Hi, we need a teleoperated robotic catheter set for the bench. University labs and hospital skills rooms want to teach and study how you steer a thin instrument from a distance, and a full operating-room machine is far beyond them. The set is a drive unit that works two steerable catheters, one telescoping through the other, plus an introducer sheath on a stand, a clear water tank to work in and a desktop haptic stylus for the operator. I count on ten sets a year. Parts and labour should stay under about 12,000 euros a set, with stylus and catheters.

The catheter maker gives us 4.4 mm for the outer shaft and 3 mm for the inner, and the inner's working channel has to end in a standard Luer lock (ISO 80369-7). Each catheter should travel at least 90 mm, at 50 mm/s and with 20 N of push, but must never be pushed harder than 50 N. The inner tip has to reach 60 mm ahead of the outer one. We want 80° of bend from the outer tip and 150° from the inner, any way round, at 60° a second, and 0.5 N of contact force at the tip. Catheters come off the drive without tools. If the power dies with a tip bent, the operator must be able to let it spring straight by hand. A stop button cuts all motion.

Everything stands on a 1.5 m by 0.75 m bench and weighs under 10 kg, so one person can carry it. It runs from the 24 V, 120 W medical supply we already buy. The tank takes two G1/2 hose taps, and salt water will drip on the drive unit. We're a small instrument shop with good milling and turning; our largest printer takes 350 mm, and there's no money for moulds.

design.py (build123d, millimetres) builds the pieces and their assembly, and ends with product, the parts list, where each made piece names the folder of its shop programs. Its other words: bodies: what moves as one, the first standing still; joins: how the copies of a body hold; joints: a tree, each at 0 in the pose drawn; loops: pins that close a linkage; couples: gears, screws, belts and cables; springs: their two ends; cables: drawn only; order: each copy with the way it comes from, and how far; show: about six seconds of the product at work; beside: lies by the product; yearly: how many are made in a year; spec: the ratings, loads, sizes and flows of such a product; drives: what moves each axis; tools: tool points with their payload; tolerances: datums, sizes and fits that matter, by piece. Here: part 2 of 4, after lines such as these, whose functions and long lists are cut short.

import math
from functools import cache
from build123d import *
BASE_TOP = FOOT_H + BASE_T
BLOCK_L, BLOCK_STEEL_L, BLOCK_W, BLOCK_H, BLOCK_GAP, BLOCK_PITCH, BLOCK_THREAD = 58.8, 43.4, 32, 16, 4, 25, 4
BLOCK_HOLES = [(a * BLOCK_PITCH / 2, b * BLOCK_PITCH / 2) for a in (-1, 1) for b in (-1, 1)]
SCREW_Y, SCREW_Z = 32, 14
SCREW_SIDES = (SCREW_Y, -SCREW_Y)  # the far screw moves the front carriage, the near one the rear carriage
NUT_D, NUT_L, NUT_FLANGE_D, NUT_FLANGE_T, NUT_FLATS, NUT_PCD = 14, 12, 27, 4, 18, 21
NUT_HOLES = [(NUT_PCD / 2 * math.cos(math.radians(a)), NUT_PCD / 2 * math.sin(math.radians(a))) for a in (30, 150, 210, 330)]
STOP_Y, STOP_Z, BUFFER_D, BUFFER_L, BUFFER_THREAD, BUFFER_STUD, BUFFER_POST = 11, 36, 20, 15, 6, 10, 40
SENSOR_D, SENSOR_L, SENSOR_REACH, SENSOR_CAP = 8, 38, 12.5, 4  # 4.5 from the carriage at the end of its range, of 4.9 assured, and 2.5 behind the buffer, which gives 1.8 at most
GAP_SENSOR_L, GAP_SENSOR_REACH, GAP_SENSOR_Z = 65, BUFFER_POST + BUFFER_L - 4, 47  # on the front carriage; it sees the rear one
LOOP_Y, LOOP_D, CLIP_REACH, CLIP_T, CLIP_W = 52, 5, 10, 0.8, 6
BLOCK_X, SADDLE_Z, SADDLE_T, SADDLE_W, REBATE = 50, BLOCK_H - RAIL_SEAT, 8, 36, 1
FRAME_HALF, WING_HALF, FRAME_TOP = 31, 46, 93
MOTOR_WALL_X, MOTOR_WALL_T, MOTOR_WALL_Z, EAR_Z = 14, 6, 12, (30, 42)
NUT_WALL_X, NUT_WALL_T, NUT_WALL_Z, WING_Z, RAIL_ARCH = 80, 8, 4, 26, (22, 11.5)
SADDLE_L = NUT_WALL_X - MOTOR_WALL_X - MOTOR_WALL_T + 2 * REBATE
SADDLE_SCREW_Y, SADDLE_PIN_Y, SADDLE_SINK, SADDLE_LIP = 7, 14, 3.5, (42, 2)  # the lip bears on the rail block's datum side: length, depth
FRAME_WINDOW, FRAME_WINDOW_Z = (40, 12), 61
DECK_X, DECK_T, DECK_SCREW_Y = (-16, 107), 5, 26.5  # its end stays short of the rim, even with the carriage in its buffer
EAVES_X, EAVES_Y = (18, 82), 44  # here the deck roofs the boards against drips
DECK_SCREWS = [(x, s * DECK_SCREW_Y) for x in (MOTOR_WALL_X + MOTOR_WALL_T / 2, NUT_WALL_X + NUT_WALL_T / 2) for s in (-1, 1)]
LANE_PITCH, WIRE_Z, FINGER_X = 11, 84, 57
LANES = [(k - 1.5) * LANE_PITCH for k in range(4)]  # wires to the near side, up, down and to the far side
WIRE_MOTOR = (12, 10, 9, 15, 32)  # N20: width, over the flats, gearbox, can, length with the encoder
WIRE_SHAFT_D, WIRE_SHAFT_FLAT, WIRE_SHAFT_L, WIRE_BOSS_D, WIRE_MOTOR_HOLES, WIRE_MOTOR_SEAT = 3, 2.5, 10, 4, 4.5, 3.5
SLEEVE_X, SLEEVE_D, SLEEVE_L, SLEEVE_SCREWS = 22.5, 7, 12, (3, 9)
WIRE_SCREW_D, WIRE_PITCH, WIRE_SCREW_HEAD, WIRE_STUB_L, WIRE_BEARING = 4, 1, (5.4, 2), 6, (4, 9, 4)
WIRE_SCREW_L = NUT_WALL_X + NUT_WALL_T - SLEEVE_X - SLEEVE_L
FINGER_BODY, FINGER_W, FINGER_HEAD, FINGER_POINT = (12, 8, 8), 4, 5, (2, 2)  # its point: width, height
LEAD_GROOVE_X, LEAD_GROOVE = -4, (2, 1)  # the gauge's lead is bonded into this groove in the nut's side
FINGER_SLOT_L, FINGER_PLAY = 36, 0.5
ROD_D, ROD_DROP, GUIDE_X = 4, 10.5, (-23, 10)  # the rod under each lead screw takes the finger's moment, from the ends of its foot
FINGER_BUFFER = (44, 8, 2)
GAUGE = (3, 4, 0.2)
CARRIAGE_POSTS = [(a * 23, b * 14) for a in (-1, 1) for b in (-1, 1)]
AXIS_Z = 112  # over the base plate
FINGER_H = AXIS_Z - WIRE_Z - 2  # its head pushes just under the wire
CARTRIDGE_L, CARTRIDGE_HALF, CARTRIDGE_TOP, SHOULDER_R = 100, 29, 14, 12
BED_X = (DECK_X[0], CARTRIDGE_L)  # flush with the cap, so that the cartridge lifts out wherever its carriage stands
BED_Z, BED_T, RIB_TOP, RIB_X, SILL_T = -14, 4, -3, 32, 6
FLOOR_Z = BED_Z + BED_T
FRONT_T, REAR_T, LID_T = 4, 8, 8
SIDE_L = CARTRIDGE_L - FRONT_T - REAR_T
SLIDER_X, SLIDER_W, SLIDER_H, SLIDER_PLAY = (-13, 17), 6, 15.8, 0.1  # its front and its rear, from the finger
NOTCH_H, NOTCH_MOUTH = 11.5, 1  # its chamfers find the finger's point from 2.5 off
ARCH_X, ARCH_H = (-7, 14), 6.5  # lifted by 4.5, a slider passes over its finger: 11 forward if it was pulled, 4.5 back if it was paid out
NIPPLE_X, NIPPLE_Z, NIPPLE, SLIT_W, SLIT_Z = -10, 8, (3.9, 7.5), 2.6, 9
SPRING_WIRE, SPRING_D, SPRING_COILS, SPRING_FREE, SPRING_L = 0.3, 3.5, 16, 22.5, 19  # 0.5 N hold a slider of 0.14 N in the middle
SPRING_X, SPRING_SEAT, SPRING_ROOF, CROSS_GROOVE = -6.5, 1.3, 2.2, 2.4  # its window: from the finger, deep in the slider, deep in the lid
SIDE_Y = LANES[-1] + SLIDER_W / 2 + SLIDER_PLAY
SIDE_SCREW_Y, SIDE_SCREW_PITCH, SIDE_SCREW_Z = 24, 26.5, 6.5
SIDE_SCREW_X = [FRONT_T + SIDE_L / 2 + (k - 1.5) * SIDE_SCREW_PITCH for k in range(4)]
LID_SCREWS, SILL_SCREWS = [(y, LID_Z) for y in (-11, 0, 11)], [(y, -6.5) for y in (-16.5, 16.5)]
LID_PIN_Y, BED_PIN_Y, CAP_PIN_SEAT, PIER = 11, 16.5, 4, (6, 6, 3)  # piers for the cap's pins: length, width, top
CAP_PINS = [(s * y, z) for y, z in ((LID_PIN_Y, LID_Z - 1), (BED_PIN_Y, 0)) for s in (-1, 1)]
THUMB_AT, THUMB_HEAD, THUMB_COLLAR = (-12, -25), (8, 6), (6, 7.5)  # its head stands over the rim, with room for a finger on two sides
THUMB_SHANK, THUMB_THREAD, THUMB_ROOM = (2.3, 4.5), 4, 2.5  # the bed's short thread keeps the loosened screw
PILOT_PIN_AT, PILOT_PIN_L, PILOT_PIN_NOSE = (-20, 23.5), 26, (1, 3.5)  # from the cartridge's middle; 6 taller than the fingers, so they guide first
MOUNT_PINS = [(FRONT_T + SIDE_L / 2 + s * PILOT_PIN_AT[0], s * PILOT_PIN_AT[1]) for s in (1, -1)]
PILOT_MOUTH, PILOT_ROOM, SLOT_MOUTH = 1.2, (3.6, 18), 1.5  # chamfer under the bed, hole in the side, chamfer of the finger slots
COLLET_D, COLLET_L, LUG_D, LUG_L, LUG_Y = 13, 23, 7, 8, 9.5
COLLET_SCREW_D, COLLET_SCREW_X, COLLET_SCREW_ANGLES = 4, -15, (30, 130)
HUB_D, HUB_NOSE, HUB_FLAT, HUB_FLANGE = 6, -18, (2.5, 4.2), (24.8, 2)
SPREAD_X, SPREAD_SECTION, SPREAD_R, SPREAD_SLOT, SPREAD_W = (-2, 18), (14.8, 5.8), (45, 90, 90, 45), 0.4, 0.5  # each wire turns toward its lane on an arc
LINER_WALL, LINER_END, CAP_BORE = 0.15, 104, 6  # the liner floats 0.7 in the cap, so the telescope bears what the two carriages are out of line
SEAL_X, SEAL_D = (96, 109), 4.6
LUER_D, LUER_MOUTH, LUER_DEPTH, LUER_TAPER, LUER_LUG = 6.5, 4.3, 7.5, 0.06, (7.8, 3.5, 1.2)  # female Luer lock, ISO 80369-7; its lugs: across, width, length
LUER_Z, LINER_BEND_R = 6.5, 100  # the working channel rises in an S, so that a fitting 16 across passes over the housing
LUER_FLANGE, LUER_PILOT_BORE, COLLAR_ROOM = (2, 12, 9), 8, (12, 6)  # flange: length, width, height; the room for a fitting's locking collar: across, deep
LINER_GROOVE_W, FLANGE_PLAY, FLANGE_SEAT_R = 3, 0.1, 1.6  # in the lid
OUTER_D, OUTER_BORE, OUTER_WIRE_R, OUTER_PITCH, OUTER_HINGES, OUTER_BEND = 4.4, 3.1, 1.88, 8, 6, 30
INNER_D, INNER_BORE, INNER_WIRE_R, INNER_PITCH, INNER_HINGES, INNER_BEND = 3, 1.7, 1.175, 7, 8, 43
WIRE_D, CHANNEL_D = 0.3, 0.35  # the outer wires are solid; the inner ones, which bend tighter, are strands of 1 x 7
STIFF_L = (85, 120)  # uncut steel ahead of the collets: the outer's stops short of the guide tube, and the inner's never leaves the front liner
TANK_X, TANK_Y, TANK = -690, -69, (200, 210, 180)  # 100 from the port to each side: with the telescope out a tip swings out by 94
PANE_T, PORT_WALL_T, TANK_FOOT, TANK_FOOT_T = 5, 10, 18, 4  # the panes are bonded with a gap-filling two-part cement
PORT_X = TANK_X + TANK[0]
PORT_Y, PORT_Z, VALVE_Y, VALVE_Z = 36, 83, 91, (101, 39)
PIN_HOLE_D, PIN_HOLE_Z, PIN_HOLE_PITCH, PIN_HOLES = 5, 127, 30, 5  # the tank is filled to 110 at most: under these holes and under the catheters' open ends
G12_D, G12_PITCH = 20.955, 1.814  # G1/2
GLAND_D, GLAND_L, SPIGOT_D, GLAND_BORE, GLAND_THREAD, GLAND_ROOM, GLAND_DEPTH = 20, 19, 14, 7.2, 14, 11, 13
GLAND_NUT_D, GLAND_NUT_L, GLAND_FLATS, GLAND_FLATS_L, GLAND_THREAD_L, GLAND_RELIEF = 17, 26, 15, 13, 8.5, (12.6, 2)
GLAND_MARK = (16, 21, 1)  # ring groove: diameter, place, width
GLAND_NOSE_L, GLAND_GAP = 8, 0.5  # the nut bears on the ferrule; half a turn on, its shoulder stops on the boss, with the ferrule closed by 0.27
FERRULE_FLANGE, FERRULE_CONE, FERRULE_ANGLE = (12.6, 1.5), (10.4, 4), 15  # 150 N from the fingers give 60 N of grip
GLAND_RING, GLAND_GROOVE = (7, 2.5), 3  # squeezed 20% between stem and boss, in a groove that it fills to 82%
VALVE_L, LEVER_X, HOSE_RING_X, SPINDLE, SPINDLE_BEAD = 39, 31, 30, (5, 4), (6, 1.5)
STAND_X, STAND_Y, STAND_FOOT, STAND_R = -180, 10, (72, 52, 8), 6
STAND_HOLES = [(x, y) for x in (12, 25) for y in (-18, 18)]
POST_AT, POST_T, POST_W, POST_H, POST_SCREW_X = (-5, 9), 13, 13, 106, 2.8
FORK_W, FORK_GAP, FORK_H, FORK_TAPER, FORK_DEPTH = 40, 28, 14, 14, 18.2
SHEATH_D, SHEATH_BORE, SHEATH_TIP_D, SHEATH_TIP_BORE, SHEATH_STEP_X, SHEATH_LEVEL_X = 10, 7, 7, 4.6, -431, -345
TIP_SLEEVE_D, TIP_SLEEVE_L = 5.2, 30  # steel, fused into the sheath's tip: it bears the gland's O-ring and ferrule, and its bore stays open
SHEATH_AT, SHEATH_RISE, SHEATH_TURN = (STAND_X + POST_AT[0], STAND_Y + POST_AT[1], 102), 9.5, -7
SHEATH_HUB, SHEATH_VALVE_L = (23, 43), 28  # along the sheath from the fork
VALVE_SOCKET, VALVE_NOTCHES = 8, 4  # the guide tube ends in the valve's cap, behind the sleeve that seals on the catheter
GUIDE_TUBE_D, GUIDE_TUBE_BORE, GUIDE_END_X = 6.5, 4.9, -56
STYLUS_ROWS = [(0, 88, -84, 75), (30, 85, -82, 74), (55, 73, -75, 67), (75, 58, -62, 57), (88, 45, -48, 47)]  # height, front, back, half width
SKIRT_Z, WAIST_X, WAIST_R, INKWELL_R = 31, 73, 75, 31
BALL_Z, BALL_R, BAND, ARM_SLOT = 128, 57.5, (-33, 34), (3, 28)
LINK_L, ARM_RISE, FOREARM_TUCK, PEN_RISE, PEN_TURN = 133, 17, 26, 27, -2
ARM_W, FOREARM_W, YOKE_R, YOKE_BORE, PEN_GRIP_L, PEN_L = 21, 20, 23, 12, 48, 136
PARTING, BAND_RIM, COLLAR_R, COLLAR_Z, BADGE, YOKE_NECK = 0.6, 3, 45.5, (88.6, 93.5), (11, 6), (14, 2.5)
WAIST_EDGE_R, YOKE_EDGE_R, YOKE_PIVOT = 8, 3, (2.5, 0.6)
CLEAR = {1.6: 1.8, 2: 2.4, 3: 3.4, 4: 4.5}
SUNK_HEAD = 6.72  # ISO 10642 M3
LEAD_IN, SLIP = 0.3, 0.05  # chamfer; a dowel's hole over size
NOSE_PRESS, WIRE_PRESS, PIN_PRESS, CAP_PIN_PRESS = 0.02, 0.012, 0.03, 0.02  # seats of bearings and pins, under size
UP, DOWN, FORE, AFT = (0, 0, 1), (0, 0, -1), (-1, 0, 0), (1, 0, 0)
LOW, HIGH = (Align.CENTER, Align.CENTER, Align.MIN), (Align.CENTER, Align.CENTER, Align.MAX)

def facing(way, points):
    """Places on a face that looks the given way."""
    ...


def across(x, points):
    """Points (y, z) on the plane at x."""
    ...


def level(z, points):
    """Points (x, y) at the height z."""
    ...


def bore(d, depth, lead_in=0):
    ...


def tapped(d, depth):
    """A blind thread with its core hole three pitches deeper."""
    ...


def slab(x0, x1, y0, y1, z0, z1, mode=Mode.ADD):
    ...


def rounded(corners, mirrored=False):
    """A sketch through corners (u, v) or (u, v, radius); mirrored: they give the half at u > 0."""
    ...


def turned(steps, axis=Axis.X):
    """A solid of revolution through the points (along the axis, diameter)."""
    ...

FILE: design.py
# ---------------------------------------------------------------- Carriage

SADDLE_SCREWS, SADDLE_PINS = [[(s * y, SADDLE_Z + SADDLE_T / 2) for s in (-1, 1)] for y in (SADDLE_SCREW_Y, SADDLE_PIN_Y)]
WIRE_AXES = [(y, WIRE_Z) for y in LANES]
ROD_AXES = [(y, WIRE_Z - ROD_DROP) for y in LANES]
WIRE_MOTOR_SCREWS = [(y, WIRE_Z + s * WIRE_MOTOR_HOLES) for y in LANES for s in (-1, 1)]
BALL_NUT_SCREWS = [(y + u, SCREW_Z + v) for y in SCREW_SIDES for u, v in NUT_HOLES]
EAR_CLIP_Y = LOOP_Y - CLIP_REACH


def make_saddle():
    with BuildPart() as saddle:
        Box(SADDLE_L, SADDLE_W, SADDLE_T, align=LOW)
        slab(-SADDLE_LIP[0] / 2, SADDLE_LIP[0] / 2, -SADDLE_W / 2, -BLOCK_W / 2, -SADDLE_LIP[1], 0)
        with Locations(*level(SADDLE_T, BLOCK_HOLES)):
            bore(CLEAR[3], SADDLE_T)
            bore(6, SADDLE_SINK)
        with Locations(*level(SADDLE_T, CARRIAGE_POSTS)):
            bore(3, SADDLE_T)
        for way in (FORE, AFT):
            with facing(way, [(way[0] * SADDLE_L / 2, y, SADDLE_T / 2) for y, _ in SADDLE_SCREWS]):
                tapped(3, 8)
            with facing(way, [(way[0] * SADDLE_L / 2, y, SADDLE_T / 2) for y, _ in SADDLE_PINS]):
                bore(3 - PIN_PRESS, 4, LEAD_IN)
    return saddle.part


def frame_wall(corners, thickness, rebate_x):
    """An upright of the carriage: window; rebate, dowels and screws for the saddle, threads for the deck."""
    with BuildPart() as wall:
        with BuildSketch(Plane.YZ):
            add(rounded([*corners, (FRAME_HALF, FRAME_TOP)], mirrored=True))
            with Locations((0, FRAME_WINDOW_Z)):
                RectangleRounded(*FRAME_WINDOW, 5, mode=Mode.SUBTRACT)
            with Locations(*SADDLE_SCREWS):
                Circle(CLEAR[3] / 2, mode=Mode.SUBTRACT)
            with Locations(*SADDLE_PINS):
                Circle((3 + SLIP) / 2, mode=Mode.SUBTRACT)
        extrude(amount=thickness)
        with BuildSketch(Plane.YZ.offset(rebate_x)):
            with Locations((0, SADDLE_Z + SADDLE_T / 2)):
                RectangleRounded(SADDLE_W + 4.6, SADDLE_T + 0.4, 2.2)
        extrude(amount=REBATE, both=True, mode=Mode.SUBTRACT)
        with facing(UP, [(thickness / 2, s * DECK_SCREW_Y, FRAME_TOP) for s in (-1, 1)]):
            tapped(3, 6)
    return wall.part


def make_motor_wall():
    low = SADDLE_W / 2 + 5
    corners = [(low, MOTOR_WALL_Z), (low, EAR_Z[0], 4), (WING_HALF, EAR_Z[0]), (WING_HALF, EAR_Z[1]), (FRAME_HALF, EAR_Z[1], 4)]
    with BuildPart() as wall:
        add(frame_wall(corners, MOTOR_WALL_T, MOTOR_WALL_T))
        with BuildSketch(Plane.YZ):  # the four gearboxes stand side by side in this pocket
            with Locations((0, WIRE_Z)):
                RectangleRounded(4 * LANE_PITCH + 2.4, WIRE_MOTOR[0] + 1.4, 2.2)
        extrude(amount=WIRE_MOTOR_SEAT, mode=Mode.SUBTRACT)
        with facing(FORE, across(0, WIRE_AXES)):
            bore(WIRE_BOSS_D + 0.2, MOTOR_WALL_T)
        with facing(FORE, across(0, WIRE_MOTOR_SCREWS)):
            bore(CLEAR[1.6], MOTOR_WALL_T)
        with facing(AFT, across(MOTOR_WALL_T, ROD_AXES)):
            bore(ROD_D - PIN_PRESS, MOTOR_WALL_T, LEAD_IN)
        with facing(UP, [(MOTOR_WALL_T / 2, s * EAR_CLIP_Y, EAR_Z[1]) for s in (-1, 1)]):
            tapped(3, 6.5)
    return wall.part


def make_nut_wall():
    arch = RAIL_ARCH[0] / 2
    corners = [(arch, RAIL_ARCH[1], 3.5), (arch, NUT_WALL_Z), (WING_HALF, NUT_WALL_Z), (WING_HALF, WING_Z, 3), (FRAME_HALF, WING_Z, 4)]
    with BuildPart() as wall:
        add(frame_wall(corners, NUT_WALL_T, 0))
        with facing(AFT, [(NUT_WALL_T, y, SCREW_Z) for y in SCREW_SIDES]):
            bore(NUT_D + 0.5, NUT_WALL_T, LEAD_IN)  # the nut is centred by its screw: it is tightened last, at the thrust block
        with facing(AFT, across(NUT_WALL_T, BALL_NUT_SCREWS)):
            bore(3, NUT_WALL_T)
        with facing(AFT, across(NUT_WALL_T, WIRE_AXES)):
            bore(7, NUT_WALL_T)
            bore(WIRE_BEARING[1] - WIRE_PRESS, WIRE_BEARING[2], LEAD_IN)
        with facing(AFT, across(NUT_WALL_T, ROD_AXES)):
            bore(ROD_D + SLIP, NUT_WALL_T, LEAD_IN)
        with facing(AFT, [(NUT_WALL_T, -STOP_Y, STOP_Z)]):  # on the front carriage it takes the buffer's post
            bore(BUFFER_THREAD, NUT_WALL_T)
        with facing(AFT, [(NUT_WALL_T, STOP_Y, GAP_SENSOR_Z)]):  # and the gap switch
            bore(SENSOR_D + 0.2, NUT_WALL_T)
    return wall.part


def make_deck():
    with BuildPart() as deck:
        with BuildSketch():
            half = [(DECK_X[0], FRAME_HALF, 4), (EAVES_X[0], FRAME_HALF, 5.5), (EAVES_X[0], EAVES_Y, 4), (EAVES_X[1], EAVES_Y, 4), (EAVES_X[1], FRAME_HALF, 5.5), (DECK_X[1], FRAME_HALF, 4)]
            add(rounded([*half, *[(x, -y, r) for x, y, r in half[::-1]]]))
            with Locations(*[(FINGER_X, y) for y in LANES]):
                SlotOverall(FINGER_SLOT_L, FINGER_W + FINGER_PLAY, mode=Mode.SUBTRACT)
        extrude(amount=-DECK_T)
        with Locations(*DECK_SCREWS):
            bore(CLEAR[3], DECK_T, (SUNK_HEAD - CLEAR[3]) / 2)
        with Locations(THUMB_AT):
            bore(3, DECK_T)
        with Locations(*MOUNT_PINS):
            bore(3 - PIN_PRESS, DECK_T, LEAD_IN)
    return deck.part


def make_pilot_pin():
    tip, taper = PILOT_PIN_NOSE
    return turned([(0, 0), (0, 2.4), (LEAD_IN, 3), (PILOT_PIN_L - taper, 3), (PILOT_PIN_L, tip), (PILOT_PIN_L, 0)], Axis.Z)


def make_finger_nut():
    (length, width, height), (front, rear) = FINGER_BODY, GUIDE_X
    low, high, top = -ROD_DROP - height / 2, -ROD_DROP + height / 2, FINGER_H + 1 + FINGER_POINT[1]
    half = [(length / 2, high, 2.2), (length / 2, height / 2), (FINGER_W / 2, height / 2, 2.2), (FINGER_W / 2, FINGER_H - 2.5, 2.2),
            (FINGER_HEAD / 2, FINGER_H - 1), (FINGER_HEAD / 2, FINGER_H + 1), (FINGER_POINT[0] / 2, top)]
    with BuildPart() as finger:
        with BuildSketch(Plane.XZ):
            add(rounded([(front, high), (front, low), (rear, low), (rear, high), *half, *[(-c[0], *c[1:]) for c in half[::-1]]]))
        extrude(amount=width / 2, both=True)
        for side in (-1, 1):  # the finger is narrower than its nut
            with Locations((0, side * (FINGER_W / 2 + width / 2), height / 2)):
                Box(length, width, top, align=LOW, mode=Mode.SUBTRACT)
        with Locations((LEAD_GROOVE_X, -width / 2, 0)):
            Box(LEAD_GROOVE[0], 2 * LEAD_GROOVE[1], 2 * top, mode=Mode.SUBTRACT)
        with facing(FORE, [(-length / 2, 0, 0)]):
            bore(WIRE_SCREW_D, length)
        with facing(FORE, [(front, 0, -ROD_DROP)]):
            bore(ROD_D + SLIP, rear - front, LEAD_IN)
    return finger.part


def make_finger_buffer():
    with BuildPart() as strip:
        with BuildSketch():
            RectangleRounded(FINGER_BUFFER[1], FINGER_BUFFER[0], 1)
            with Locations(*[(0, y) for y in LANES]):
                Circle(ROD_D / 2 + 0.2, mode=Mode.SUBTRACT)
        extrude(amount=FINGER_BUFFER[2])
    return strip.part


def make_wire_coupling():
    with BuildPart() as sleeve:
        Cylinder(SLEEVE_D / 2, SLEEVE_L, align=LOW)
        chamfer(sleeve.edges().filter_by(GeomType.CIRCLE), LEAD_IN)
        Hole(WIRE_SHAFT_D / 2 + 0.01)
        with facing(FORE, [(-SLEEVE_D / 2, 0, z) for z in SLEEVE_SCREWS]):
            bore(2, SLEEVE_D / 2)
    return sleeve.part


def make_wire_screw():
    with BuildPart() as screw:
        add(turned([(-WIRE_STUB_L, 0), (-WIRE_STUB_L, WIRE_SHAFT_D - 0.6), (0.3 - WIRE_STUB_L, WIRE_SHAFT_D), (0, WIRE_SHAFT_D), (0, WIRE_SCREW_D), (WIRE_SCREW_L, WIRE_SCREW_D), (WIRE_SCREW_L, WIRE_SCREW_HEAD[0]),
                    (WIRE_SCREW_L + WIRE_SCREW_HEAD[1], WIRE_SCREW_HEAD[0]), (WIRE_SCREW_L + WIRE_SCREW_HEAD[1], 0)]))
        slab(-WIRE_STUB_L, -1, -2, 2, WIRE_SHAFT_FLAT - WIRE_SHAFT_D / 2, 2, Mode.SUBTRACT)
        with facing(AFT, [(WIRE_SCREW_L + WIRE_SCREW_HEAD[1], 0, 0)]):
            key_socket(2.5, 1.6)
    return screw.part


def make_wire_motor():
    width, flats, gears, can, length = WIRE_MOTOR
    with BuildPart() as motor:
        Box(width, flats, 1.5, align=HIGH)
        with Locations((0, 0, 1 - gears), (0, 0, -gears - can - 2)):  # rear plate of the gearbox, encoder board
            Box(width, flats, 1, align=HIGH)
        with Locations((width / 2 - 1.1, 1.1 - flats / 2, -0.5), (1.1 - width / 2, flats / 2 - 1.1, -0.5)):  # posts between the plates
            Cylinder(1, gears - 1, align=HIGH)
        with Locations((-1.8, -1.8, 0.8 - gears)):  # middle gear
            Cylinder(2.9, 3.2, align=LOW)
        Cylinder(WIRE_BOSS_D / 2, 0.8, align=LOW)
        Cylinder(WIRE_SHAFT_D / 2 + 0.03, 4, mode=Mode.SUBTRACT)
        with Locations((-WIRE_MOTOR_HOLES, 0), (WIRE_MOTOR_HOLES, 0)):
            bore(1.6, 2)
        with BuildSketch(Plane.XY.offset(-gears)):
            Circle(width / 2)
            Rectangle(width + 1, flats, mode=Mode.INTERSECT)
        extrude(amount=-can)
        with Locations((0, 0, -gears - can)):  # rear bearing, shaft and terminals
            Cylinder(2.5, 1, align=HIGH)
            with Locations((0, 0, -2)):
                Cylinder(0.5, 4, align=HIGH)
            with Locations((-4, 0), (4, 0)):
                Box(0.4, 1.8, 3, align=HIGH)
        with Locations((0, 0, -length)):  # encoder magnet
            Cylinder(3.8, 3, align=LOW)
    return motor.part


def make_wire_motor_shaft():
    root = -4.5
    with BuildPart() as shaft:
        with BuildSketch(Plane.XY.offset(root)):  # last gear
            Circle(3.3)
            with PolarLocations(3.5, 22):
                Rectangle(0.9, 0.5)
        extrude(amount=2.8)
        with Locations((0, 0, root)):
            Cylinder(WIRE_SHAFT_D / 2, WIRE_SHAFT_L - root, align=LOW)
        slab(-2, 2, WIRE_SHAFT_FLAT - WIRE_SHAFT_D / 2, WIRE_SHAFT_D, 1, WIRE_SHAFT_L, Mode.SUBTRACT)
    return shaft.part


def make_strain_gauge():
    with BuildPart() as gauge:
        Box(GAUGE[2], GAUGE[0], GAUGE[1], align=(Align.MAX, Align.CENTER, Align.MIN))
    return gauge.part


# ---------------------------------------------------------------- Cartridge

LANE_W = SLIDER_W + 2 * SLIDER_PLAY
RIBS = [(-SIDE_Y + LANE_W + k * LANE_PITCH, -SIDE_Y + (k + 1) * LANE_PITCH) for k in range(3)]
SIDE_SCREWS = [(x, s * SIDE_SCREW_Y) for x in SIDE_SCREW_X for s in (-1, 1)]
LUGS = [(s * LUG_Y, 0) for s in (-1, 1)]
CAP_SCREW_X, CAP_SINK = 5, 7
SPRING_ENDS = (FINGER_X + SPRING_X, FINGER_X + SPRING_X + SPRING_L)
LUER_X = FRONT_T + SIDE_L - LUER_FLANGE[0]
FLANGE_SEAT_X, FLANGE_SEAT_W = LUER_X - FLANGE_PLAY, LUER_FLANGE[1] + 2 * FLANGE_SEAT_R
FLANGE_SEAT_DEPTH = LUER_Z + LUER_FLANGE[2] / 2 + FLANGE_PLAY - CARTRIDGE_TOP + LID_T


def make_cartridge_bed():
    with BuildPart() as bed:
        with BuildSketch(Plane.XY.offset(BED_Z)):
            half = [(BED_X[0], CARTRIDGE_HALF, 4), (BED_X[1], CARTRIDGE_HALF, 1)]
            add(rounded([*half, *[(x, -y, r) for x, y, r in half[::-1]]]))
            with Locations(*[(FINGER_X, y) for y in LANES]):
                SlotOverall(FINGER_SLOT_L, FINGER_W + FINGER_PLAY, mode=Mode.SUBTRACT)
        extrude(amount=BED_T)
        chamfer([edge for slot in bed.faces().sort_by(Axis.Z)[0].inner_wires() for edge in slot.edges()], SLOT_MOUTH)
        for y0, y1 in RIBS:
            slab(RIB_X, 2 * FINGER_X - RIB_X - 4, y0, y1, FLOOR_Z, RIB_TOP)
        with Locations(*[(FRONT_T + SIDE_L - PIER[0] / 2, s * BED_PIN_Y, FLOOR_Z) for s in (-1, 1)]):
            Box(PIER[0], PIER[1], PIER[2] - FLOOR_Z, align=LOW)
        with facing(AFT, across(FRONT_T + SIDE_L, CAP_PINS[2:])):
            bore(2 - CAP_PIN_PRESS, CAP_PIN_SEAT)
        slab(FRONT_T, FRONT_T + SILL_T, 0.1 - SIDE_Y, SIDE_Y - 0.1, FLOOR_Z, RIB_TOP)  # the sill carries the front plate and sets the sides
        with facing(FORE, across(FRONT_T, SILL_SCREWS)):
            bore(2, SILL_T)
        with Locations(*level(FLOOR_Z, SIDE_SCREWS)):
            bore(2, BED_T)
        with facing(DOWN, [(*THUMB_AT, BED_Z)]):
            bore(3, BED_T)
            bore(CLEAR[3], THUMB_ROOM)
        with facing(DOWN, level(BED_Z, MOUNT_PINS)):
            bore(3.1, BED_T, PILOT_MOUTH)
    return bed.part


def cartridge_section():
    return rounded([(CARTRIDGE_HALF, FLOOR_Z), (CARTRIDGE_HALF, CARTRIDGE_TOP, SHOULDER_R)], mirrored=True)


def make_cartridge_side():
    """Turned half round, one piece serves left and right."""
    with BuildPart() as side:
        with BuildSketch(Plane.YZ):
            add(cartridge_section())
        extrude(amount=SIDE_L / 2, both=True)
        slab(-SIDE_L, SIDE_L, -CARTRIDGE_HALF, SIDE_Y, FLOOR_Z, CARTRIDGE_TOP, Mode.SUBTRACT)
        with Locations(*[(x - FRONT_T - SIDE_L / 2, SIDE_SCREW_Y, CARTRIDGE_TOP) for x in SIDE_SCREW_X]):
            bore(CLEAR[2], CARTRIDGE_TOP - FLOOR_Z)
            bore(4.2, CARTRIDGE_TOP - SIDE_SCREW_Z)
        with facing(DOWN, [(*PILOT_PIN_AT, FLOOR_Z)]):
            bore(*PILOT_ROOM)
    return side.part


def make_cartridge_lid():
    with BuildPart() as lid:
        slab(FRONT_T, FRONT_T + SIDE_L, 0.05 - SIDE_Y, SIDE_Y - 0.05, CARTRIDGE_TOP - LID_T, CARTRIDGE_TOP)
        with BuildSketch(Plane.XY.offset(CARTRIDGE_TOP - LID_T)):  # the springs' windows; the cross grooves give them square ends
            with Locations(*[(sum(SPRING_ENDS) / 2, y) for y in LANES]):
                Rectangle(SPRING_L, SPRING_D + 0.2)
            with Locations((SPRING_ENDS[0] + CROSS_GROOVE / 2, 0), (SPRING_ENDS[1] - CROSS_GROOVE / 2, 0)):
                Rectangle(CROSS_GROOVE, 2 * CARTRIDGE_HALF)
            with Locations(((SPRING_ENDS[1] + CARTRIDGE_L - CROSS_GROOVE) / 2, 0)):  # the way of the working channel
                Rectangle(CARTRIDGE_L - SPRING_ENDS[1] + CROSS_GROOVE, LINER_GROOVE_W)
        extrude(amount=SPRING_ROOF, mode=Mode.SUBTRACT)
        with BuildSketch(Plane.XY.offset(CARTRIDGE_TOP - LID_T)):  # the Luer's flange lies in this seat, which takes a fitting's push and twist
            with Locations((FLANGE_SEAT_X + REAR_T / 2, 0)):
                RectangleRounded(REAR_T, FLANGE_SEAT_W, FLANGE_SEAT_R)
        extrude(amount=FLANGE_SEAT_DEPTH, mode=Mode.SUBTRACT)
        with facing(FORE, across(FRONT_T, LID_SCREWS)):
            tapped(2, 5)
        with facing(AFT, across(FRONT_T + SIDE_L, CAP_PINS[:2])):
            bore(2 - CAP_PIN_PRESS, CAP_PIN_SEAT)
    return lid.part


def make_cartridge_front():
    with BuildPart() as plate:
        with BuildSketch(Plane.YZ):
            add(cartridge_section())
            with Locations(*LID_SCREWS, *SILL_SCREWS, *LUGS):
                Circle(CLEAR[2] / 2, mode=Mode.SUBTRACT)
        extrude(amount=FRONT_T)
        with facing(FORE, [(0, 0, 0)]):
            bore(HUB_D, FRONT_T, LEAD_IN)
    return plate.part


def cap_blank():
    """The rear end of a cartridge: it sits on four pins, with a set screw on each."""
    with BuildPart() as cap:
        with BuildSketch(Plane.YZ):
            add(cartridge_section())
            with Locations(*CAP_PINS):
                Circle(1.05, mode=Mode.SUBTRACT)
        extrude(amount=REAR_T)
        with facing(UP, [(CAP_SCREW_X, y, CARTRIDGE_TOP) for y, _ in CAP_PINS[:2]]):
            tapped(2, CARTRIDGE_TOP - CAP_PINS[0][1] + 1.5)
        for s in (-1, 1):
            with facing((0, s, 0), [(CAP_SCREW_X, s * CARTRIDGE_HALF, 0)]):
                tapped(2, CARTRIDGE_HALF - BED_PIN_Y + 1.5)
                bore(3, CAP_SINK)
    return cap.part


def make_cartridge_cap():
    with BuildPart() as cap:
        add(cap_blank())
        with facing(AFT, [(REAR_T, 0, 0)]):
            bore(CAP_BORE, REAR_T, LEAD_IN)
    return cap.part


def make_port_cap():
    """It centres the Luer and holds its flange against a fitting's pull."""
    with BuildPart() as cap:
        add(cap_blank())
        with facing(AFT, [(REAR_T, 0, LUER_Z)]):
            bore(*COLLAR_ROOM, LEAD_IN)
        with facing(FORE, [(0, 0, LUER_Z)]):
            bore(LUER_PILOT_BORE, REAR_T, LEAD_IN)
    return cap.part


COLLET_SCREW_WAYS = [Vector(0, -math.cos(math.radians(angle)), math.sin(math.radians(angle))) for angle in COLLET_SCREW_ANGLES]


def make_nose_collet():
    with BuildPart() as collet:
        with BuildSketch(Plane.YZ) as flange:
            SlotCenterToCenter(2 * LUG_Y, LUG_D)
            Circle(COLLET_D / 2)
            fillet([v for v in flange.vertices() if 1 < abs(v.X) < COLLET_D / 2 and 1 < abs(v.Y)], 2.2)
        extrude(amount=-LUG_L)
        with facing(FORE, [(0, 0, 0)]):
            Cylinder(COLLET_D / 2, COLLET_L, align=LOW)
        with facing(FORE, [(-COLLET_L, 0, 0)]):
            bore(HUB_D, COLLET_L, LEAD_IN)
        with facing(AFT, across(0, LUGS)):
            tapped(2, 5)
        for way in COLLET_SCREW_WAYS:
            with facing(way, [Vector(COLLET_SCREW_X, 0, 0) + way * COLLET_D / 2]):
                bore(COLLET_SCREW_D, COLLET_D / 2)
    return collet.part


def make_slider():
    """An arch over the finger, whose head alone stands in the notch; the wire's nipple lies in its front and the centring spring in its top."""
    (front, rear), notch = SLIDER_X, FINGER_HEAD / 2 + SLIP
    half = [(notch, NOTCH_H, 1.6), (notch, ARCH_H + NOTCH_MOUTH), (notch + NOTCH_MOUTH, ARCH_H)]
    with BuildPart() as slider:
        with BuildSketch(Plane.XZ):
            add(rounded([*half, (ARCH_X[1], ARCH_H, 1.6), (ARCH_X[1], 0), (rear, 0), (rear, SLIDER_H), (front, SLIDER_H), (front, 0), (ARCH_X[0], 0), (ARCH_X[0], ARCH_H, 1.6),
                         *[(-c[0], *c[1:]) for c in half[::-1]]]))
        extrude(amount=SLIDER_W / 2, both=True)
        slab(SPRING_X, SPRING_X + SPRING_L, -SLIDER_W, SLIDER_W, SLIDER_H - SPRING_SEAT, SLIDER_H, Mode.SUBTRACT)
        slab(front, NIPPLE_X, -SLIT_W / 2, SLIT_W / 2, SLIT_Z, SLIDER_H, Mode.SUBTRACT)
        with Locations((NIPPLE_X, 0, SLIDER_H)):
            bore(NIPPLE[0] + 0.1, SLIDER_H - NIPPLE_Z)
    return slider.part


def make_centring_spring():
    return make_washer(SPRING_D - 2 * SPRING_WIRE, SPRING_D, SPRING_L)


def make_thumb_screw():
    (head, height), (collar, rise), (neck, drop) = THUMB_HEAD, THUMB_COLLAR, THUMB_SHANK
    tip, top = -drop - THUMB_THREAD, rise + height
    with BuildPart() as body:
        add(turned([(tip, 0), (tip, 2.4), (tip + LEAD_IN, 3), (-drop, 3), (-drop, neck), (0, neck), (0, collar), (rise, collar), (rise, head), (top - 0.5, head), (top, head - 1), (top, 0)], Axis.Z))
        with BuildSketch(Plane.XY.offset(rise)):  # knurl
            with PolarLocations(head / 2, 18, 10):
                Rectangle(0.5, 0.5, rotation=45)
        extrude(amount=height, mode=Mode.SUBTRACT)
    return body.part


# ---------------------------------------------------------------- Catheters
# The catheters come from a catheter maker as finished units, with hubs, seal and wires.
# Each steers by one smooth elastic tube of slotted nitinol in a soft jacket, which springs straight: 1400 (outer) and 800 (inner) N mm2.
# The last 60 of the inner shaft are the same slotted tube, so that the outer tip bends with the inner catheter in it: a full bend takes 38 N in an outer wire and 37 N in an inner one.
# From its hub to its last 50 the outer shaft is a spiral-cut steel tube of 200 000 N mm2 in its jacket, and the sheath is Pebax 72D (650 MPa).
# Up to its last 60 the inner shaft is a spiral-cut steel tube too, 2.9 x 0.08, of 60 000 N mm2. Under a wire's pull of 45 N a shaft shortens by 1 at most
# Held only at the collet and the gland, they buckle at 48 N with the front carriage right back, and at 73 N as drawn; the feeds push with 40 N at most.

def wire_ways(radius):
    """The four wires as (y, z) in the order of the lanes."""
    return [(-radius, 0), (0, radius), (0, -radius), (radius, 0)]


def catheter_tube(x0, x1, d, inside, wire_r):
    with BuildPart() as tube:
        with BuildSketch(Plane.YZ.offset(x0)):
            Circle(d / 2)
            Circle(inside / 2, mode=Mode.SUBTRACT)
            with Locations(*wire_ways(wire_r)):
                Circle(CHANNEL_D / 2, mode=Mode.SUBTRACT)
        extrude(amount=x1 - x0)
    return tube.part


OUTER, INNER = (OUTER_D, OUTER_BORE, OUTER_WIRE_R), (INNER_D, INNER_BORE, INNER_WIRE_R)


def make_tube_length(length, sizes):
    return catheter_tube(-length, 0, *sizes)


def make_pull_ring(length, nose, sizes):
    """The wires are welded into it. Its tapered nose shuts their channels."""
    d, inside, _ = sizes
    with BuildPart() as ring:
        add(catheter_tube(nose - length, 0, *sizes))
        add(turned([(-length, inside), (-length, inside + 0.4), (nose - length, d), (nose - length, inside)]))
    return ring.part


def wire_spread(wire_r, lane):
    """The plane in which a wire turns out of its channel toward its slider, and how far aside the slider lies."""
    y, z = wire_ways(wire_r)[lane]
    aside = Vector(0, LANES[lane] - y, -z)
    return Plane((SPREAD_X[0], y, z), x_dir=AFT, z_dir=Vector(AFT).cross(aside)), aside.length


def catheter_hub(sizes, stiff_l, liner_end):
    """Steel length, stem, flange, spreader and liner. The collet's two screws pass through the flange, which clocks the wires and takes their pull."""
    (d, inside, wire_r), (width, height), (throat, mouth) = sizes, SPREAD_SECTION, SPREAD_X
    start, stem, liner = -COLLET_L - stiff_l, HUB_D - 0.04, inside + 2 * LINER_WALL
    with BuildPart() as hub:
        add(turned([(start, 0), (start, d), (HUB_NOSE, d), (HUB_NOSE, stem - 2 * LEAD_IN), (HUB_NOSE + LEAD_IN, stem), (FRONT_T, stem), (FRONT_T, liner), (liner_end, liner), (liner_end, 0)]))
        slab(FRONT_T, FRONT_T + HUB_FLANGE[1], -HUB_FLANGE[0] / 2, HUB_FLANGE[0] / 2, -height / 2, height / 2)
        slab(FRONT_T, mouth, -width / 2, width / 2, -height / 2, height / 2)
        with facing(AFT, across(FRONT_T + HUB_FLANGE[1], LUGS)):
            bore(CLEAR[2], HUB_FLANGE[1])
        with Locations(*[Plane(Vector(COLLET_SCREW_X, 0, 0) + way * HUB_FLAT[0], x_dir=AFT, z_dir=way).location for way in COLLET_SCREW_WAYS]):
            Box(HUB_FLAT[1], HUB_D, 1, align=LOW, mode=Mode.SUBTRACT)
        with facing(FORE, [(start, 0, 0)]):
            bore(inside, liner_end - start)
        with facing(FORE, across(start, wire_ways(wire_r))):
            bore(CHANNEL_D, throat - start)
        for lane, radius in enumerate(SPREAD_R):
            with BuildSketch(wire_spread(wire_r, lane)[0]):
                with Locations((0, -SPREAD_SLOT / 2)):
                    Rectangle(mouth - throat, width / 2, align=Align.MIN)
                with Locations((0, radius)):
                    Circle(radius - SPREAD_SLOT / 2, mode=Mode.SUBTRACT)
            extrude(amount=SPREAD_W / 2, both=True, mode=Mode.SUBTRACT)
        add(turned([(throat, inside), (throat, liner), (mouth, liner), (mouth, inside)]))  # the liner runs whole between the wire slots
    return hub.part


def make_outer_hub():
    """Its liner leads the inner catheter through the front cartridge."""
    return catheter_hub(OUTER, STIFF_L[0], LINER_END)


def make_inner_hub():
    """Its liner carries the working channel up to a Luer lock in the port cap."""
    end, floor, pilot, pilot_end = CARTRIDGE_L, CARTRIDGE_L - LUER_DEPTH, LUER_PILOT_BORE - 0.2, CARTRIDGE_L - COLLAR_ROOM[1]
    (lug_d, lug_w, lug_l), run = LUER_LUG, math.sqrt(LUER_Z * (4 * LINER_BEND_R - LUER_Z))
    with BuildLine() as rise:
        low = TangentArc((LUER_X - run, 0, 0), (LUER_X - run / 2, 0, LUER_Z / 2), tangent=AFT)
        TangentArc(low @ 1, (LUER_X, 0, LUER_Z), tangent=low % 1)
    with BuildPart() as luer:
        with BuildSketch(Plane.YZ.offset(end)):
            Circle(lug_d / 2)
            Rectangle(lug_d + 1, lug_w, mode=Mode.INTERSECT)
        extrude(amount=-lug_l)
        add(turned([(LUER_X, 0), (LUER_X, pilot), (pilot_end, pilot), (pilot_end, LUER_D), (end, LUER_D), (end, 0)]))
        with Locations((LUER_X, 0, 0)):
            Box(*LUER_FLANGE, align=(Align.MIN, Align.CENTER, Align.CENTER))
        add(turned([(LUER_X, 0), (LUER_X, INNER_BORE), (floor - 1.5, INNER_BORE), (floor, LUER_MOUTH - LUER_TAPER * LUER_DEPTH), (end, LUER_MOUTH), (end, 0)]), mode=Mode.SUBTRACT)
    with BuildPart() as hub:
        add(catheter_hub(INNER, STIFF_L[1], LUER_X - run))
        add(hose(rise.wire(), INNER_BORE + 2 * LINER_WALL, INNER_BORE))
        with Locations((0, 0, LUER_Z)):
            add(luer.part)
    return hub.part


def make_catheter_seal():
    """Bonded on the outer liner; its lip wipes the inner catheter's steel length."""
    (x0, x1), seat, lip = SEAL_X, OUTER_BORE + 2 * LINER_WALL, INNER_D - 0.3
    return turned([(x0, seat), (x0, SEAL_D), (x1, SEAL_D), (x1, SEAL_D - 0.8), (x1 - 1.5, lip), (x1 - 2.5, lip), (LINER_END, seat)])


def make_luer_plug():
    mouth, depth = LUER_MOUTH + 0.02, LUER_DEPTH - 2
    return turned([(-depth, 0), (-depth, mouth - LUER_TAPER * depth), (1, mouth + LUER_TAPER), (1, 7), (4, 7), (4.5, 6), (4.5, 0)])


def make_nipple():
    d, height = NIPPLE
    return turned([(0, 0), (0, d - 2 * LEAD_IN), (LEAD_IN, d), (height, d), (height, 0)], Axis.Z)


# ---------------------------------------------------------------- Test tank

PANE_L, PANE_H = TANK[0] - PANE_T - PORT_WALL_T, TANK[2] - PANE_T
TANK_MIDDLE = TANK_Y + TANK[1] / 2
PANE_Z = TANK_FOOT_T + PANE_T

PIN_HOLE_PLACES = [((k - (PIN_HOLES - 1) / 2) * PIN_HOLE_PITCH + (PORT_WALL_T - PANE_T) / 2, PIN_HOLE_Z - PANE_Z) for k in range(PIN_HOLES)]
GLAND_PLACE = (PORT_Y - TANK_MIDDLE, PORT_Z - PANE_Z)
VALVE_PLACES = [(VALVE_Y - TANK_MIDDLE, z - PANE_Z) for z in VALVE_Z]
FERRULE_SEAT = GLAND_L - GLAND_DEPTH + GLAND_GROOVE  # a step in the boss: on it the ferrule's flange shuts the O-ring's groove


def ferrule_d(z):
    """The cone of ferrule and nut at a height in the boss."""
    return FERRULE_CONE[0] - 2 * (z - FERRULE_SEAT - FERRULE_FLANGE[1]) * math.tan(math.radians(FERRULE_ANGLE))


def pane(width, height, thickness, holes=()):
    """An acrylic panel, its origin at the middle of its lower edge. holes: (place, diameter)."""
    with BuildPart() as panel:
        with BuildSketch():
            Rectangle(width, height, align=(Align.CENTER, Align.MIN))
            for place, d in holes:
                with Locations(place):
                    Circle(d / 2, mode=Mode.SUBTRACT)
        extrude(amount=thickness)
    return panel.part


def make_tank_floor():
    return pane(TANK[0], TANK[1], PANE_T)


def make_tank_side():
    return pane(PANE_L, PANE_H, PANE_T, [(place, PIN_HOLE_D) for place in PIN_HOLE_PLACES])


def make_tank_end():
    return pane(TANK[1], PANE_H, PANE_T, [((0, GLAND_PLACE[1]), SPIGOT_D + 0.2)])


def make_tank_port_wall():
    return pane(TANK[1], PANE_H, PORT_WALL_T, [(GLAND_PLACE, SPIGOT_D + 0.2), *[(place, G12_D) for place in VALVE_PLACES]])


def make_tank_foot():
    return pane(TANK_FOOT, TANK_FOOT, TANK_FOOT_T)


def make_gland_boss():
    thread = GLAND_L - GLAND_THREAD_L
    return turned([(-PANE_T, GLAND_BORE), (-PANE_T, SPIGOT_D - 1), (0.5 - PANE_T, SPIGOT_D), (0, SPIGOT_D), (0, GLAND_D), (GLAND_L - 1, GLAND_D), (GLAND_L, GLAND_D - 2), (GLAND_L, GLAND_THREAD), (thread, GLAND_THREAD),
                   (thread, GLAND_THREAD - 1), (FERRULE_SEAT, GLAND_THREAD - 1), (FERRULE_SEAT, GLAND_ROOM), (GLAND_L - GLAND_DEPTH, GLAND_ROOM), (GLAND_L - GLAND_DEPTH, GLAND_BORE)], Axis.Z)


GLAND_MOUTH = ferrule_d(GLAND_L + GLAND_GAP - GLAND_NOSE_L)
GLAND_CONE_L = (GLAND_MOUTH - GLAND_BORE) / 2 / math.tan(math.radians(FERRULE_ANGLE))


def make_gland_nut():
    nose, (root, relief_l), (mark_d, mark, mark_w) = -GLAND_NOSE_L, GLAND_RELIEF, GLAND_MARK
    with BuildPart() as nut:
        add(turned([(nose + GLAND_CONE_L, GLAND_BORE), (nose, GLAND_MOUTH), (nose, GLAND_THREAD - 1), (nose + 0.5, GLAND_THREAD), (-relief_l, GLAND_THREAD), (-relief_l, root), (0, root), (0, GLAND_NUT_D),
                    (mark, GLAND_NUT_D), (mark, mark_d), (mark + mark_w, mark_d), (mark + mark_w, GLAND_NUT_D), (GLAND_NUT_L - 1.5, GLAND_NUT_D), (GLAND_NUT_L, GLAND_NUT_D - 3), (GLAND_NUT_L, GLAND_BORE)], Axis.Z))
        with PolarLocations(GLAND_FLATS / 2 + 2, 2):
            Box(4, GLAND_NUT_D, GLAND_FLATS_L, align=LOW, mode=Mode.SUBTRACT)
    return nut.part


def make_gland_ferrule():
    (flange, thickness), grip = FERRULE_FLANGE, SHEATH_TIP_D - 0.04
    top = thickness + FERRULE_CONE[1]
    with BuildPart() as ferrule:
        add(turned([(thickness, grip), (0, GLAND_BORE), (0, flange), (thickness, flange), (thickness, FERRULE_CONE[0]), (top, ferrule_d(FERRULE_SEAT + top)), (top, grip)], Axis.Z))
        with Locations((0, 0, thickness)):  # slits
            with PolarLocations(0, 2, angular_range=180):
                Box(flange, 0.4, top, align=LOW, mode=Mode.SUBTRACT)
    return ferrule.part


PLUG_STEM = GLAND_NUT_L + GLAND_GAP + GLAND_DEPTH + 1
PLUG_OUTLINE = [(-PLUG_STEM, 0), (-PLUG_STEM, SHEATH_TIP_D - 1), (0.5 - PLUG_STEM, SHEATH_TIP_D), (0, SHEATH_TIP_D), (0, 10), (5, 10), (5, 13), (13, 13), (14, 11), (14, 0)]


def make_gland_plug():
    return turned(PLUG_OUTLINE, Axis.Z)


def make_o_ring(inside, cord):
    with BuildPart() as ring:
        Torus((inside + cord) / 2, cord / 2)
    return ring.part


def make_valve():
    with BuildPart() as valve:
        add(turned([(-PORT_WALL_T, 10), (-PORT_WALL_T, G12_D), (0, G12_D), (0, 27), (5, 27), (6, 25), (22, 25), (24, 21), (VALVE_L, 21), (VALVE_L, 16.66), (VALVE_L - 9, 16.66), (VALVE_L - 9, 10)], Axis.Z))
        with BuildSketch(Plane.XY.offset(7)):
            RegularPolygon(13, 6, major_radius=False)
            Circle(6, mode=Mode.SUBTRACT)
        extrude(amount=14)
        with facing((0, -1, 0), [(0, -9, LEVER_X)]):
            Cylinder(5.5, 7, align=LOW)
            Cylinder(SPINDLE[0] / 2, 7 + SPINDLE[1], align=LOW)
            with Locations((0, 0, 7 + SPINDLE[1])):
                Cylinder(SPINDLE_BEAD[0] / 2, SPINDLE_BEAD[1], align=HIGH)
    return valve.part


def make_valve_lever():
    with BuildPart() as lever:
        with BuildSketch():
            SlotOverall(26, 6)
            Circle(6)
        extrude(amount=7)
        fillet(lever.edges().group_by(Axis.Z)[-1], 1.5)
        with Locations((0, 0, SPINDLE[1])):
            bore(*SPINDLE)
            bore(*SPINDLE_BEAD)
    return lever.part


def make_hose_plug():  # G3/8 to a quick coupling
    ring = HOSE_RING_X
    with BuildPart() as plug:
        with BuildSketch():
            RegularPolygon(11.5, 6, major_radius=False)
            Circle(4, mode=Mode.SUBTRACT)
        extrude(amount=15)
        add(turned([(-8, 7), (-8, 16.66), (0, 16.66), (0, 20), (17, 20), (17, 14), (20, 14), (20, 10.5), (23, 10.5), (25, 13), (ring - 1.2, 13), (ring - 1.2, 9.5), (ring + 1.2, 9.5), (ring + 1.2, 13), (35, 13), (36, 11), (36, 7)], Axis.Z))
    return plug.part


# ---------------------------------------------------------------- Stand and sheath

POST_SCREWS = [(POST_AT[0] + s * POST_SCREW_X, POST_AT[1] + s * POST_SCREW_X) for s in (-1, 1)]


def make_stand_foot():
    with BuildPart() as foot:
        with BuildSketch():
            RectangleRounded(*STAND_FOOT[:2], STAND_R)
            with Locations(*STAND_HOLES):
                Circle(CLEAR[3] / 2, mode=Mode.SUBTRACT)
        extrude(amount=STAND_FOOT[2])
        with facing(DOWN, level(0, POST_SCREWS)):
            bore(CLEAR[3], STAND_FOOT[2])
            bore(6, 3.5)
    return foot.part


def make_stand_post():
    half, gap, top = FORK_W / 2, FORK_GAP / 2, POST_H
    with BuildPart() as post:
        with BuildSketch(Plane.YZ):
            add(rounded([(gap, top - FORK_DEPTH, gap - 2), (gap, top), (half, top), (half, top - FORK_H, 6), (POST_W / 2, top - FORK_H - FORK_TAPER, 8), (POST_W / 2, 0)], mirrored=True))
        extrude(amount=POST_T / 2, both=True)
        with facing(DOWN, [(s * POST_SCREW_X, s * POST_SCREW_X, 0) for s in (-1, 1)]):
            tapped(3, 9)
    return post.part


SHEATH_PLACE = Location(SHEATH_AT) * Rot(0, 0, SHEATH_TURN) * Rot(0, -SHEATH_RISE, 0)  # x runs up the sheath toward the drive unit
SHEATH_WAY = Plane(SHEATH_PLACE).x_dir
VALVE_X = SHEATH_HUB[1]
GUIDE_START = VALVE_X + SHEATH_VALVE_L - VALVE_SOCKET


def on_sheath(x, y=0, z=0):
    return (SHEATH_PLACE * Pos(x, y, z)).position


def sheath_bend():
    return Edge.make_spline([Vector(SHEATH_LEVEL_X, PORT_Y, PORT_Z), on_sheath(-POST_T)], [Vector(AFT), SHEATH_WAY])


def hose(path, d, inside):
    with BuildPart() as tube:
        with BuildSketch(Plane(path @ 0, z_dir=path % 0)):
            Circle(d / 2)
            if inside:
                Circle(inside / 2, mode=Mode.SUBTRACT)
        sweep(path=path)
    return tube.part


def make_sheath():
    """From the inside of the tank's wall to the hub."""
    start = Vector(PORT_X - PORT_WALL_T, PORT_Y, PORT_Z)
    step, bend = SHEATH_STEP_X - start.X, sheath_bend()
    path = Wire([Edge.make_line(start + (step + 6, 0, 0), bend @ 0), bend, Edge.make_line(bend @ 1, on_sheath(SHEATH_HUB[0]))]).translate(-start)
    with BuildPart() as sheath:
        add(turned([(0, SHEATH_TIP_BORE), (0, SHEATH_TIP_D - 1), (2, SHEATH_TIP_D), (step, SHEATH_TIP_D), (step + 3, SHEATH_D), (step + 6, SHEATH_D), (step + 6, SHEATH_BORE), (step, SHEATH_TIP_BORE)]))
        add(hose(path, SHEATH_D, SHEATH_BORE))
        with facing(FORE, [(0, 0, 0)]):
            bore(TIP_SLEEVE_D, TIP_SLEEVE_L)
    return sheath.part


def make_sheath_sleeve():
    return turned([(0, SHEATH_TIP_BORE), (0, TIP_SLEEVE_D), (TIP_SLEEVE_L, TIP_SLEEVE_D), (TIP_SLEEVE_L, SHEATH_TIP_BORE)])


def make_sheath_hub():
    x0, x1 = SHEATH_HUB
    with BuildPart() as hub:
        add(turned([(x0, SHEATH_BORE), (x0, SHEATH_D + 0.02), (x0 - 6, SHEATH_D + 0.02), (x0 - 6, 11.5), (x0 + 4, 15), (x1, 15), (x1, SHEATH_BORE)]))
        with facing((0, -1, 0), [(x1 - 8, -5, 0)]):
            Cylinder(3.2, 7, align=LOW)
        with facing((0, -1, 0), [(x1 - 8, -12, 0)]):
            bore(2.4, 12)
    return hub.part


def make_sheath_valve():
    """The fill line swells the sleeve in its waist onto the catheter."""
    x, end, grip = VALVE_X, VALVE_X + SHEATH_VALVE_L, GUIDE_TUBE_D - 0.04
    with BuildPart() as valve:
        add(turned([(x, SHEATH_BORE), (x, 17), (x + 5, 17), (x + 9, 13), (x + 15, 12), (x + 19, 15), (x + 21, 18), (end - 2, 18), (end, 15), (end, grip),
                    (GUIDE_START, grip), (GUIDE_START, GUIDE_TUBE_BORE), (GUIDE_START - 3, OUTER_D), (x + 5, OUTER_D)]))
        with BuildSketch(Plane.YZ.offset(end)):  # notches in the cap
            with PolarLocations(7, VALVE_NOTCHES, 45):
                Rectangle(2, 3)
        extrude(amount=-2.5, mode=Mode.SUBTRACT)
    return valve.part


def guide_bend():
    """Behind the valve the soft tube levels out with the shaft."""
    return Edge.make_spline([on_sheath(VALVE_X + SHEATH_VALVE_L), Vector(GUIDE_END_X, 0, BASE_TOP + AXIS_Z)], [SHEATH_WAY, Vector(AFT)])


def make_guide_tube():
    start, bend = on_sheath(GUIDE_START), guide_bend()
    return hose(Wire([Edge.make_line(start, bend @ 0), bend]).translate(-start), GUIDE_TUBE_D, GUIDE_TUBE_BORE)


FLUSH_ROOT, FLUSH_END, FLUSH_WAY = on_sheath(SHEATH_HUB[1] - 8, -12), Vector(-178, -18, 24), Vector(-0.1, -0.9, -0.42).normalized()
FILL_ROOT, FILL_DROP = on_sheath(VALVE_X - 2.5, 0, -7.8), 42
FILL_END = FILL_ROOT + (0, 0, -FILL_DROP)


def make_flush_line():
    way = -Plane(SHEATH_PLACE).y_dir
    middle = (FLUSH_ROOT + FLUSH_END) / 2 + (0, -3, 0)
    path = Edge.make_spline([Vector(), middle - FLUSH_ROOT, FLUSH_END - FLUSH_ROOT], [way, FLUSH_WAY])
    return hose(path, 4.2, 2.4)


def make_fill_line():
    with BuildPart() as line:
        add(turned([(-FILL_DROP, 1.2), (-FILL_DROP, 5), (12 - FILL_DROP, 4), (12 - FILL_DROP, 2.4), (0, 2.4), (0, 1.2)], Axis.Z))
    return line.part


def make_flush_stopcock():  # three ways, 6% Luer cones
    with BuildPart() as cock:
        add(turned([(0, 2.4), (0, 6), (22, 6), (22, 5.4), (28, 5.4), (28, 8), (30, 8), (30, 4), (20, 4), (20, 2.4)]))
        with Locations((11, 0, 0)):
            Cylinder(4.5, 10)
            Cylinder(2.7, 13, rotation=(90, 0, 0), align=LOW)
        with Locations((11, 0, 5)):
            Box(3, 26, 3, align=LOW)
            Box(11, 3, 3, align=(Align.MIN, Align.CENTER, Align.MIN))
        with Locations((2, 0, 0)):  # a Luer cap on its tether
            with BuildSketch(Plane.XY.offset(-0.5)):
                add(rounded([(0, 0), (3, 0), (3, 9, 5), (-16, 9), (-16, 7), (0, 7, 3)]))
            extrude(amount=1)
        with Locations((-18, 8, 0)):
            Cylinder(3, 9, rotation=(0, 90, 0))
    return cock.part


def make_fill_stopcock():  # one way, with its Luer cap on a tether
    with BuildPart() as cock:
        add(turned([(0, 0), (0, 5), (-17, 5), (-17, 10), (-30, 10), (-30, 0)], Axis.Z))
        with Locations((0, 0, -6)):
            Cylinder(4.2, 15, rotation=(0, 90, 0))
            with Locations((10, 0, 0)):
                Box(8, 3, 9)
        with Locations((-9, 0, -23)):
            Torus(8, 0.9, rotation=(65, 0, 0))
    return cock.part


# ---------------------------------------------------------------- Haptic stylus, bought complete

ARM_Y, FOREARM_Y = sum(ARM_SLOT) / 2, sum(ARM_SLOT) / 2 - (ARM_W + FOREARM_W) / 2 - 0.1
ARM_PLACE = Location((0, ARM_Y, BALL_Z)) * Rot(0, -ARM_RISE, 0)
ELBOW = (ARM_PLACE * Pos(LINK_L, FOREARM_Y - ARM_Y, 0)).position
FOREARM_PLACE = Location(ELBOW) * Rot(0, FOREARM_TUCK, 0)  # the forearm hangs along -z
YOKE_PLACE = FOREARM_PLACE * Pos(0, 0, -LINK_L) * Rot(0, 0, PEN_TURN)
PEN_PLACE = YOKE_PLACE * Rot(0, -FOREARM_TUCK - PEN_RISE, 0)
FOREARM_L = LINK_L - YOKE_R - 16


def parting_line(part, plane):
    """The groove round a part where its two mouldings meet in the plane."""
    cut = core = part & Face.make_rect(4 * LINK_L, 4 * LINK_L, plane)
    for shift in (plane.x_dir, -plane.x_dir, plane.y_dir, -plane.y_dir):
        core = core & Pos(shift * PARTING) * cut
    with BuildPart() as groove:
        extrude((Face.make_rect(4 * LINK_L, 4 * LINK_L, plane) - core).faces(), amount=PARTING / 2, both=True)
    return groove.part


@cache
def stylus_body():
    with BuildPart() as body:
        for z, front, back, half in STYLUS_ROWS:
            with BuildSketch(Plane.XY.offset(z)):
                with Locations(((front + back) / 2, 0)):
                    Ellipse((front - back) / 2, half, rotation=180)
        loft()
        with Locations((WAIST_X + WAIST_R, 0, 0)):
            Cylinder(WAIST_R, BALL_Z, align=LOW, mode=Mode.SUBTRACT)
        fillet([e for e in body.faces().filter_by(GeomType.CYLINDER).edges() if e.geom_type == GeomType.BSPLINE and e.bounding_box().size.Z > 1], WAIST_EDGE_R)
        with Locations(Location(PEN_PLACE.position, (0, 90 - PEN_RISE, 0)) * Pos(0, 0, -14)):  # inkwell
            Cone(INKWELL_R - 4, INKWELL_R + 8, 50, align=LOW, mode=Mode.SUBTRACT)
        with Locations((0, 0, BALL_Z)):
            Sphere(BALL_R + 0.1, mode=Mode.SUBTRACT)
        add(parting_line(body.part, Plane.XZ), mode=Mode.SUBTRACT)
    return body.part


def skirt_zone():
    with BuildPart() as zone:
        with BuildSketch(Plane.XZ):
            add(rounded([(-100, -1), (100, -1), (100, SKIRT_Z), (30, SKIRT_Z - 3, 200), (-100, SKIRT_Z + 8)]))
        extrude(amount=100, both=True)
    return zone.part


def make_stylus_skirt():
    with BuildPart() as skirt:
        add(stylus_body())
        add(skirt_zone(), mode=Mode.INTERSECT)
    return skirt.part


def make_stylus_dome():
    with BuildPart() as dome:
        add(stylus_body())
        add(skirt_zone(), mode=Mode.SUBTRACT)
    return dome.part


def ball_band(grow):
    with BuildPart() as band:
        with BuildSketch(Plane.YZ):
            add(rounded([(BAND[1] + grow, -27 - grow, 8), (BAND[1] + grow, 2 * BALL_R), (BAND[0] - grow, 2 * BALL_R), (BAND[0] - grow, -27 - grow, 8)]))
        extrude(amount=2 * BALL_R, both=True)
    return band.part


def make_stylus_turret():
    slot = lambda more: rounded([(-18 - more, -20 - more, 10 + more), (2 * BALL_R, -20 - more), (2 * BALL_R, 2 * BALL_R), (-18 - more, 2 * BALL_R)])
    with BuildPart() as rim:  # the seam along the rim beside the cheeks
        add(ball_band(PARTING - BAND_RIM))
        add(ball_band(-BAND_RIM), mode=Mode.SUBTRACT)
        Sphere(BALL_R - 0.6 - PARTING, rotation=(90, 0, 0), mode=Mode.SUBTRACT)
    with BuildPart() as turret:
        Sphere(BALL_R - 0.6, rotation=(90, 0, 0))
        add(ball_band(0), mode=Mode.INTERSECT)
        add(rim.part, mode=Mode.SUBTRACT)
        with BuildSketch(Plane.XZ.offset(-ARM_SLOT[1])):  # the slot in which the arm swings
            add(slot(0))
        extrude(amount=ARM_SLOT[1] - ARM_SLOT[0], mode=Mode.SUBTRACT)
        with BuildSketch(Plane.XZ.offset(-ARM_Y)):  # and the seam in its floor
            add(slot(PARTING))
        extrude(amount=PARTING / 2, both=True, mode=Mode.SUBTRACT)
    return turret.part


def make_stylus_cheeks():
    with BuildPart() as cheeks:
        Sphere(BALL_R, rotation=(90, 0, 0))
        add(ball_band(0), mode=Mode.SUBTRACT)
        for plane in (Plane.XZ, Plane.XZ.reverse()):  # seats of the badges
            with BuildSketch(plane.offset(BALL_R - 1.6)):
                Ellipse(*BADGE)
            extrude(amount=2, mode=Mode.SUBTRACT)
        with BuildSketch(Plane.XZ):
            Circle(BALL_R + 1)
            Circle(BALL_R - PARTING, mode=Mode.SUBTRACT)
        extrude(amount=PARTING / 2, both=True, mode=Mode.SUBTRACT)
    return cheeks.part


def make_stylus_collar():
    with BuildPart() as collar:
        with Locations((0, 0, COLLAR_Z[0] - BALL_Z)):
            Cylinder(COLLAR_R, COLLAR_Z[1] - COLLAR_Z[0], align=LOW)
        Sphere(BALL_R, mode=Mode.SUBTRACT)
        with PolarLocations(COLLAR_R, 2):  # its seam
            Box(2 * PARTING, PARTING, 2 * BALL_R, mode=Mode.SUBTRACT)
    return collar.part


def make_stylus_arm():
    with BuildPart() as arm:
        with BuildSketch(Plane.XZ):
            add(rounded([(-14, -14, 13), (LINK_L + 12, -12, 11), (LINK_L + 12, 11, 11), (LINK_L * 0.55, 22, 220), (-14, 13, 13)]))
        extrude(amount=ARM_W / 2, both=True)
        fillet(arm.edges().filter_by(Axis.Y, reverse=True), 2.5)
        add(parting_line(arm.part, Plane.XY), mode=Mode.SUBTRACT)
        with BuildSketch(Plane.XZ.offset(-ARM_W / 2)):  # recess in the outer side
            add(rounded([(30, -8), (LINK_L + 4, -7, 5), (LINK_L + 4, 7, 5), (LINK_L * 0.55, 14, 100), (30, 12)]))
        extrude(amount=2.5, mode=Mode.SUBTRACT)
        Cylinder(6, ARM_SLOT[1] - ARM_SLOT[0] - 0.1, rotation=(90, 0, 0))
    return arm.part
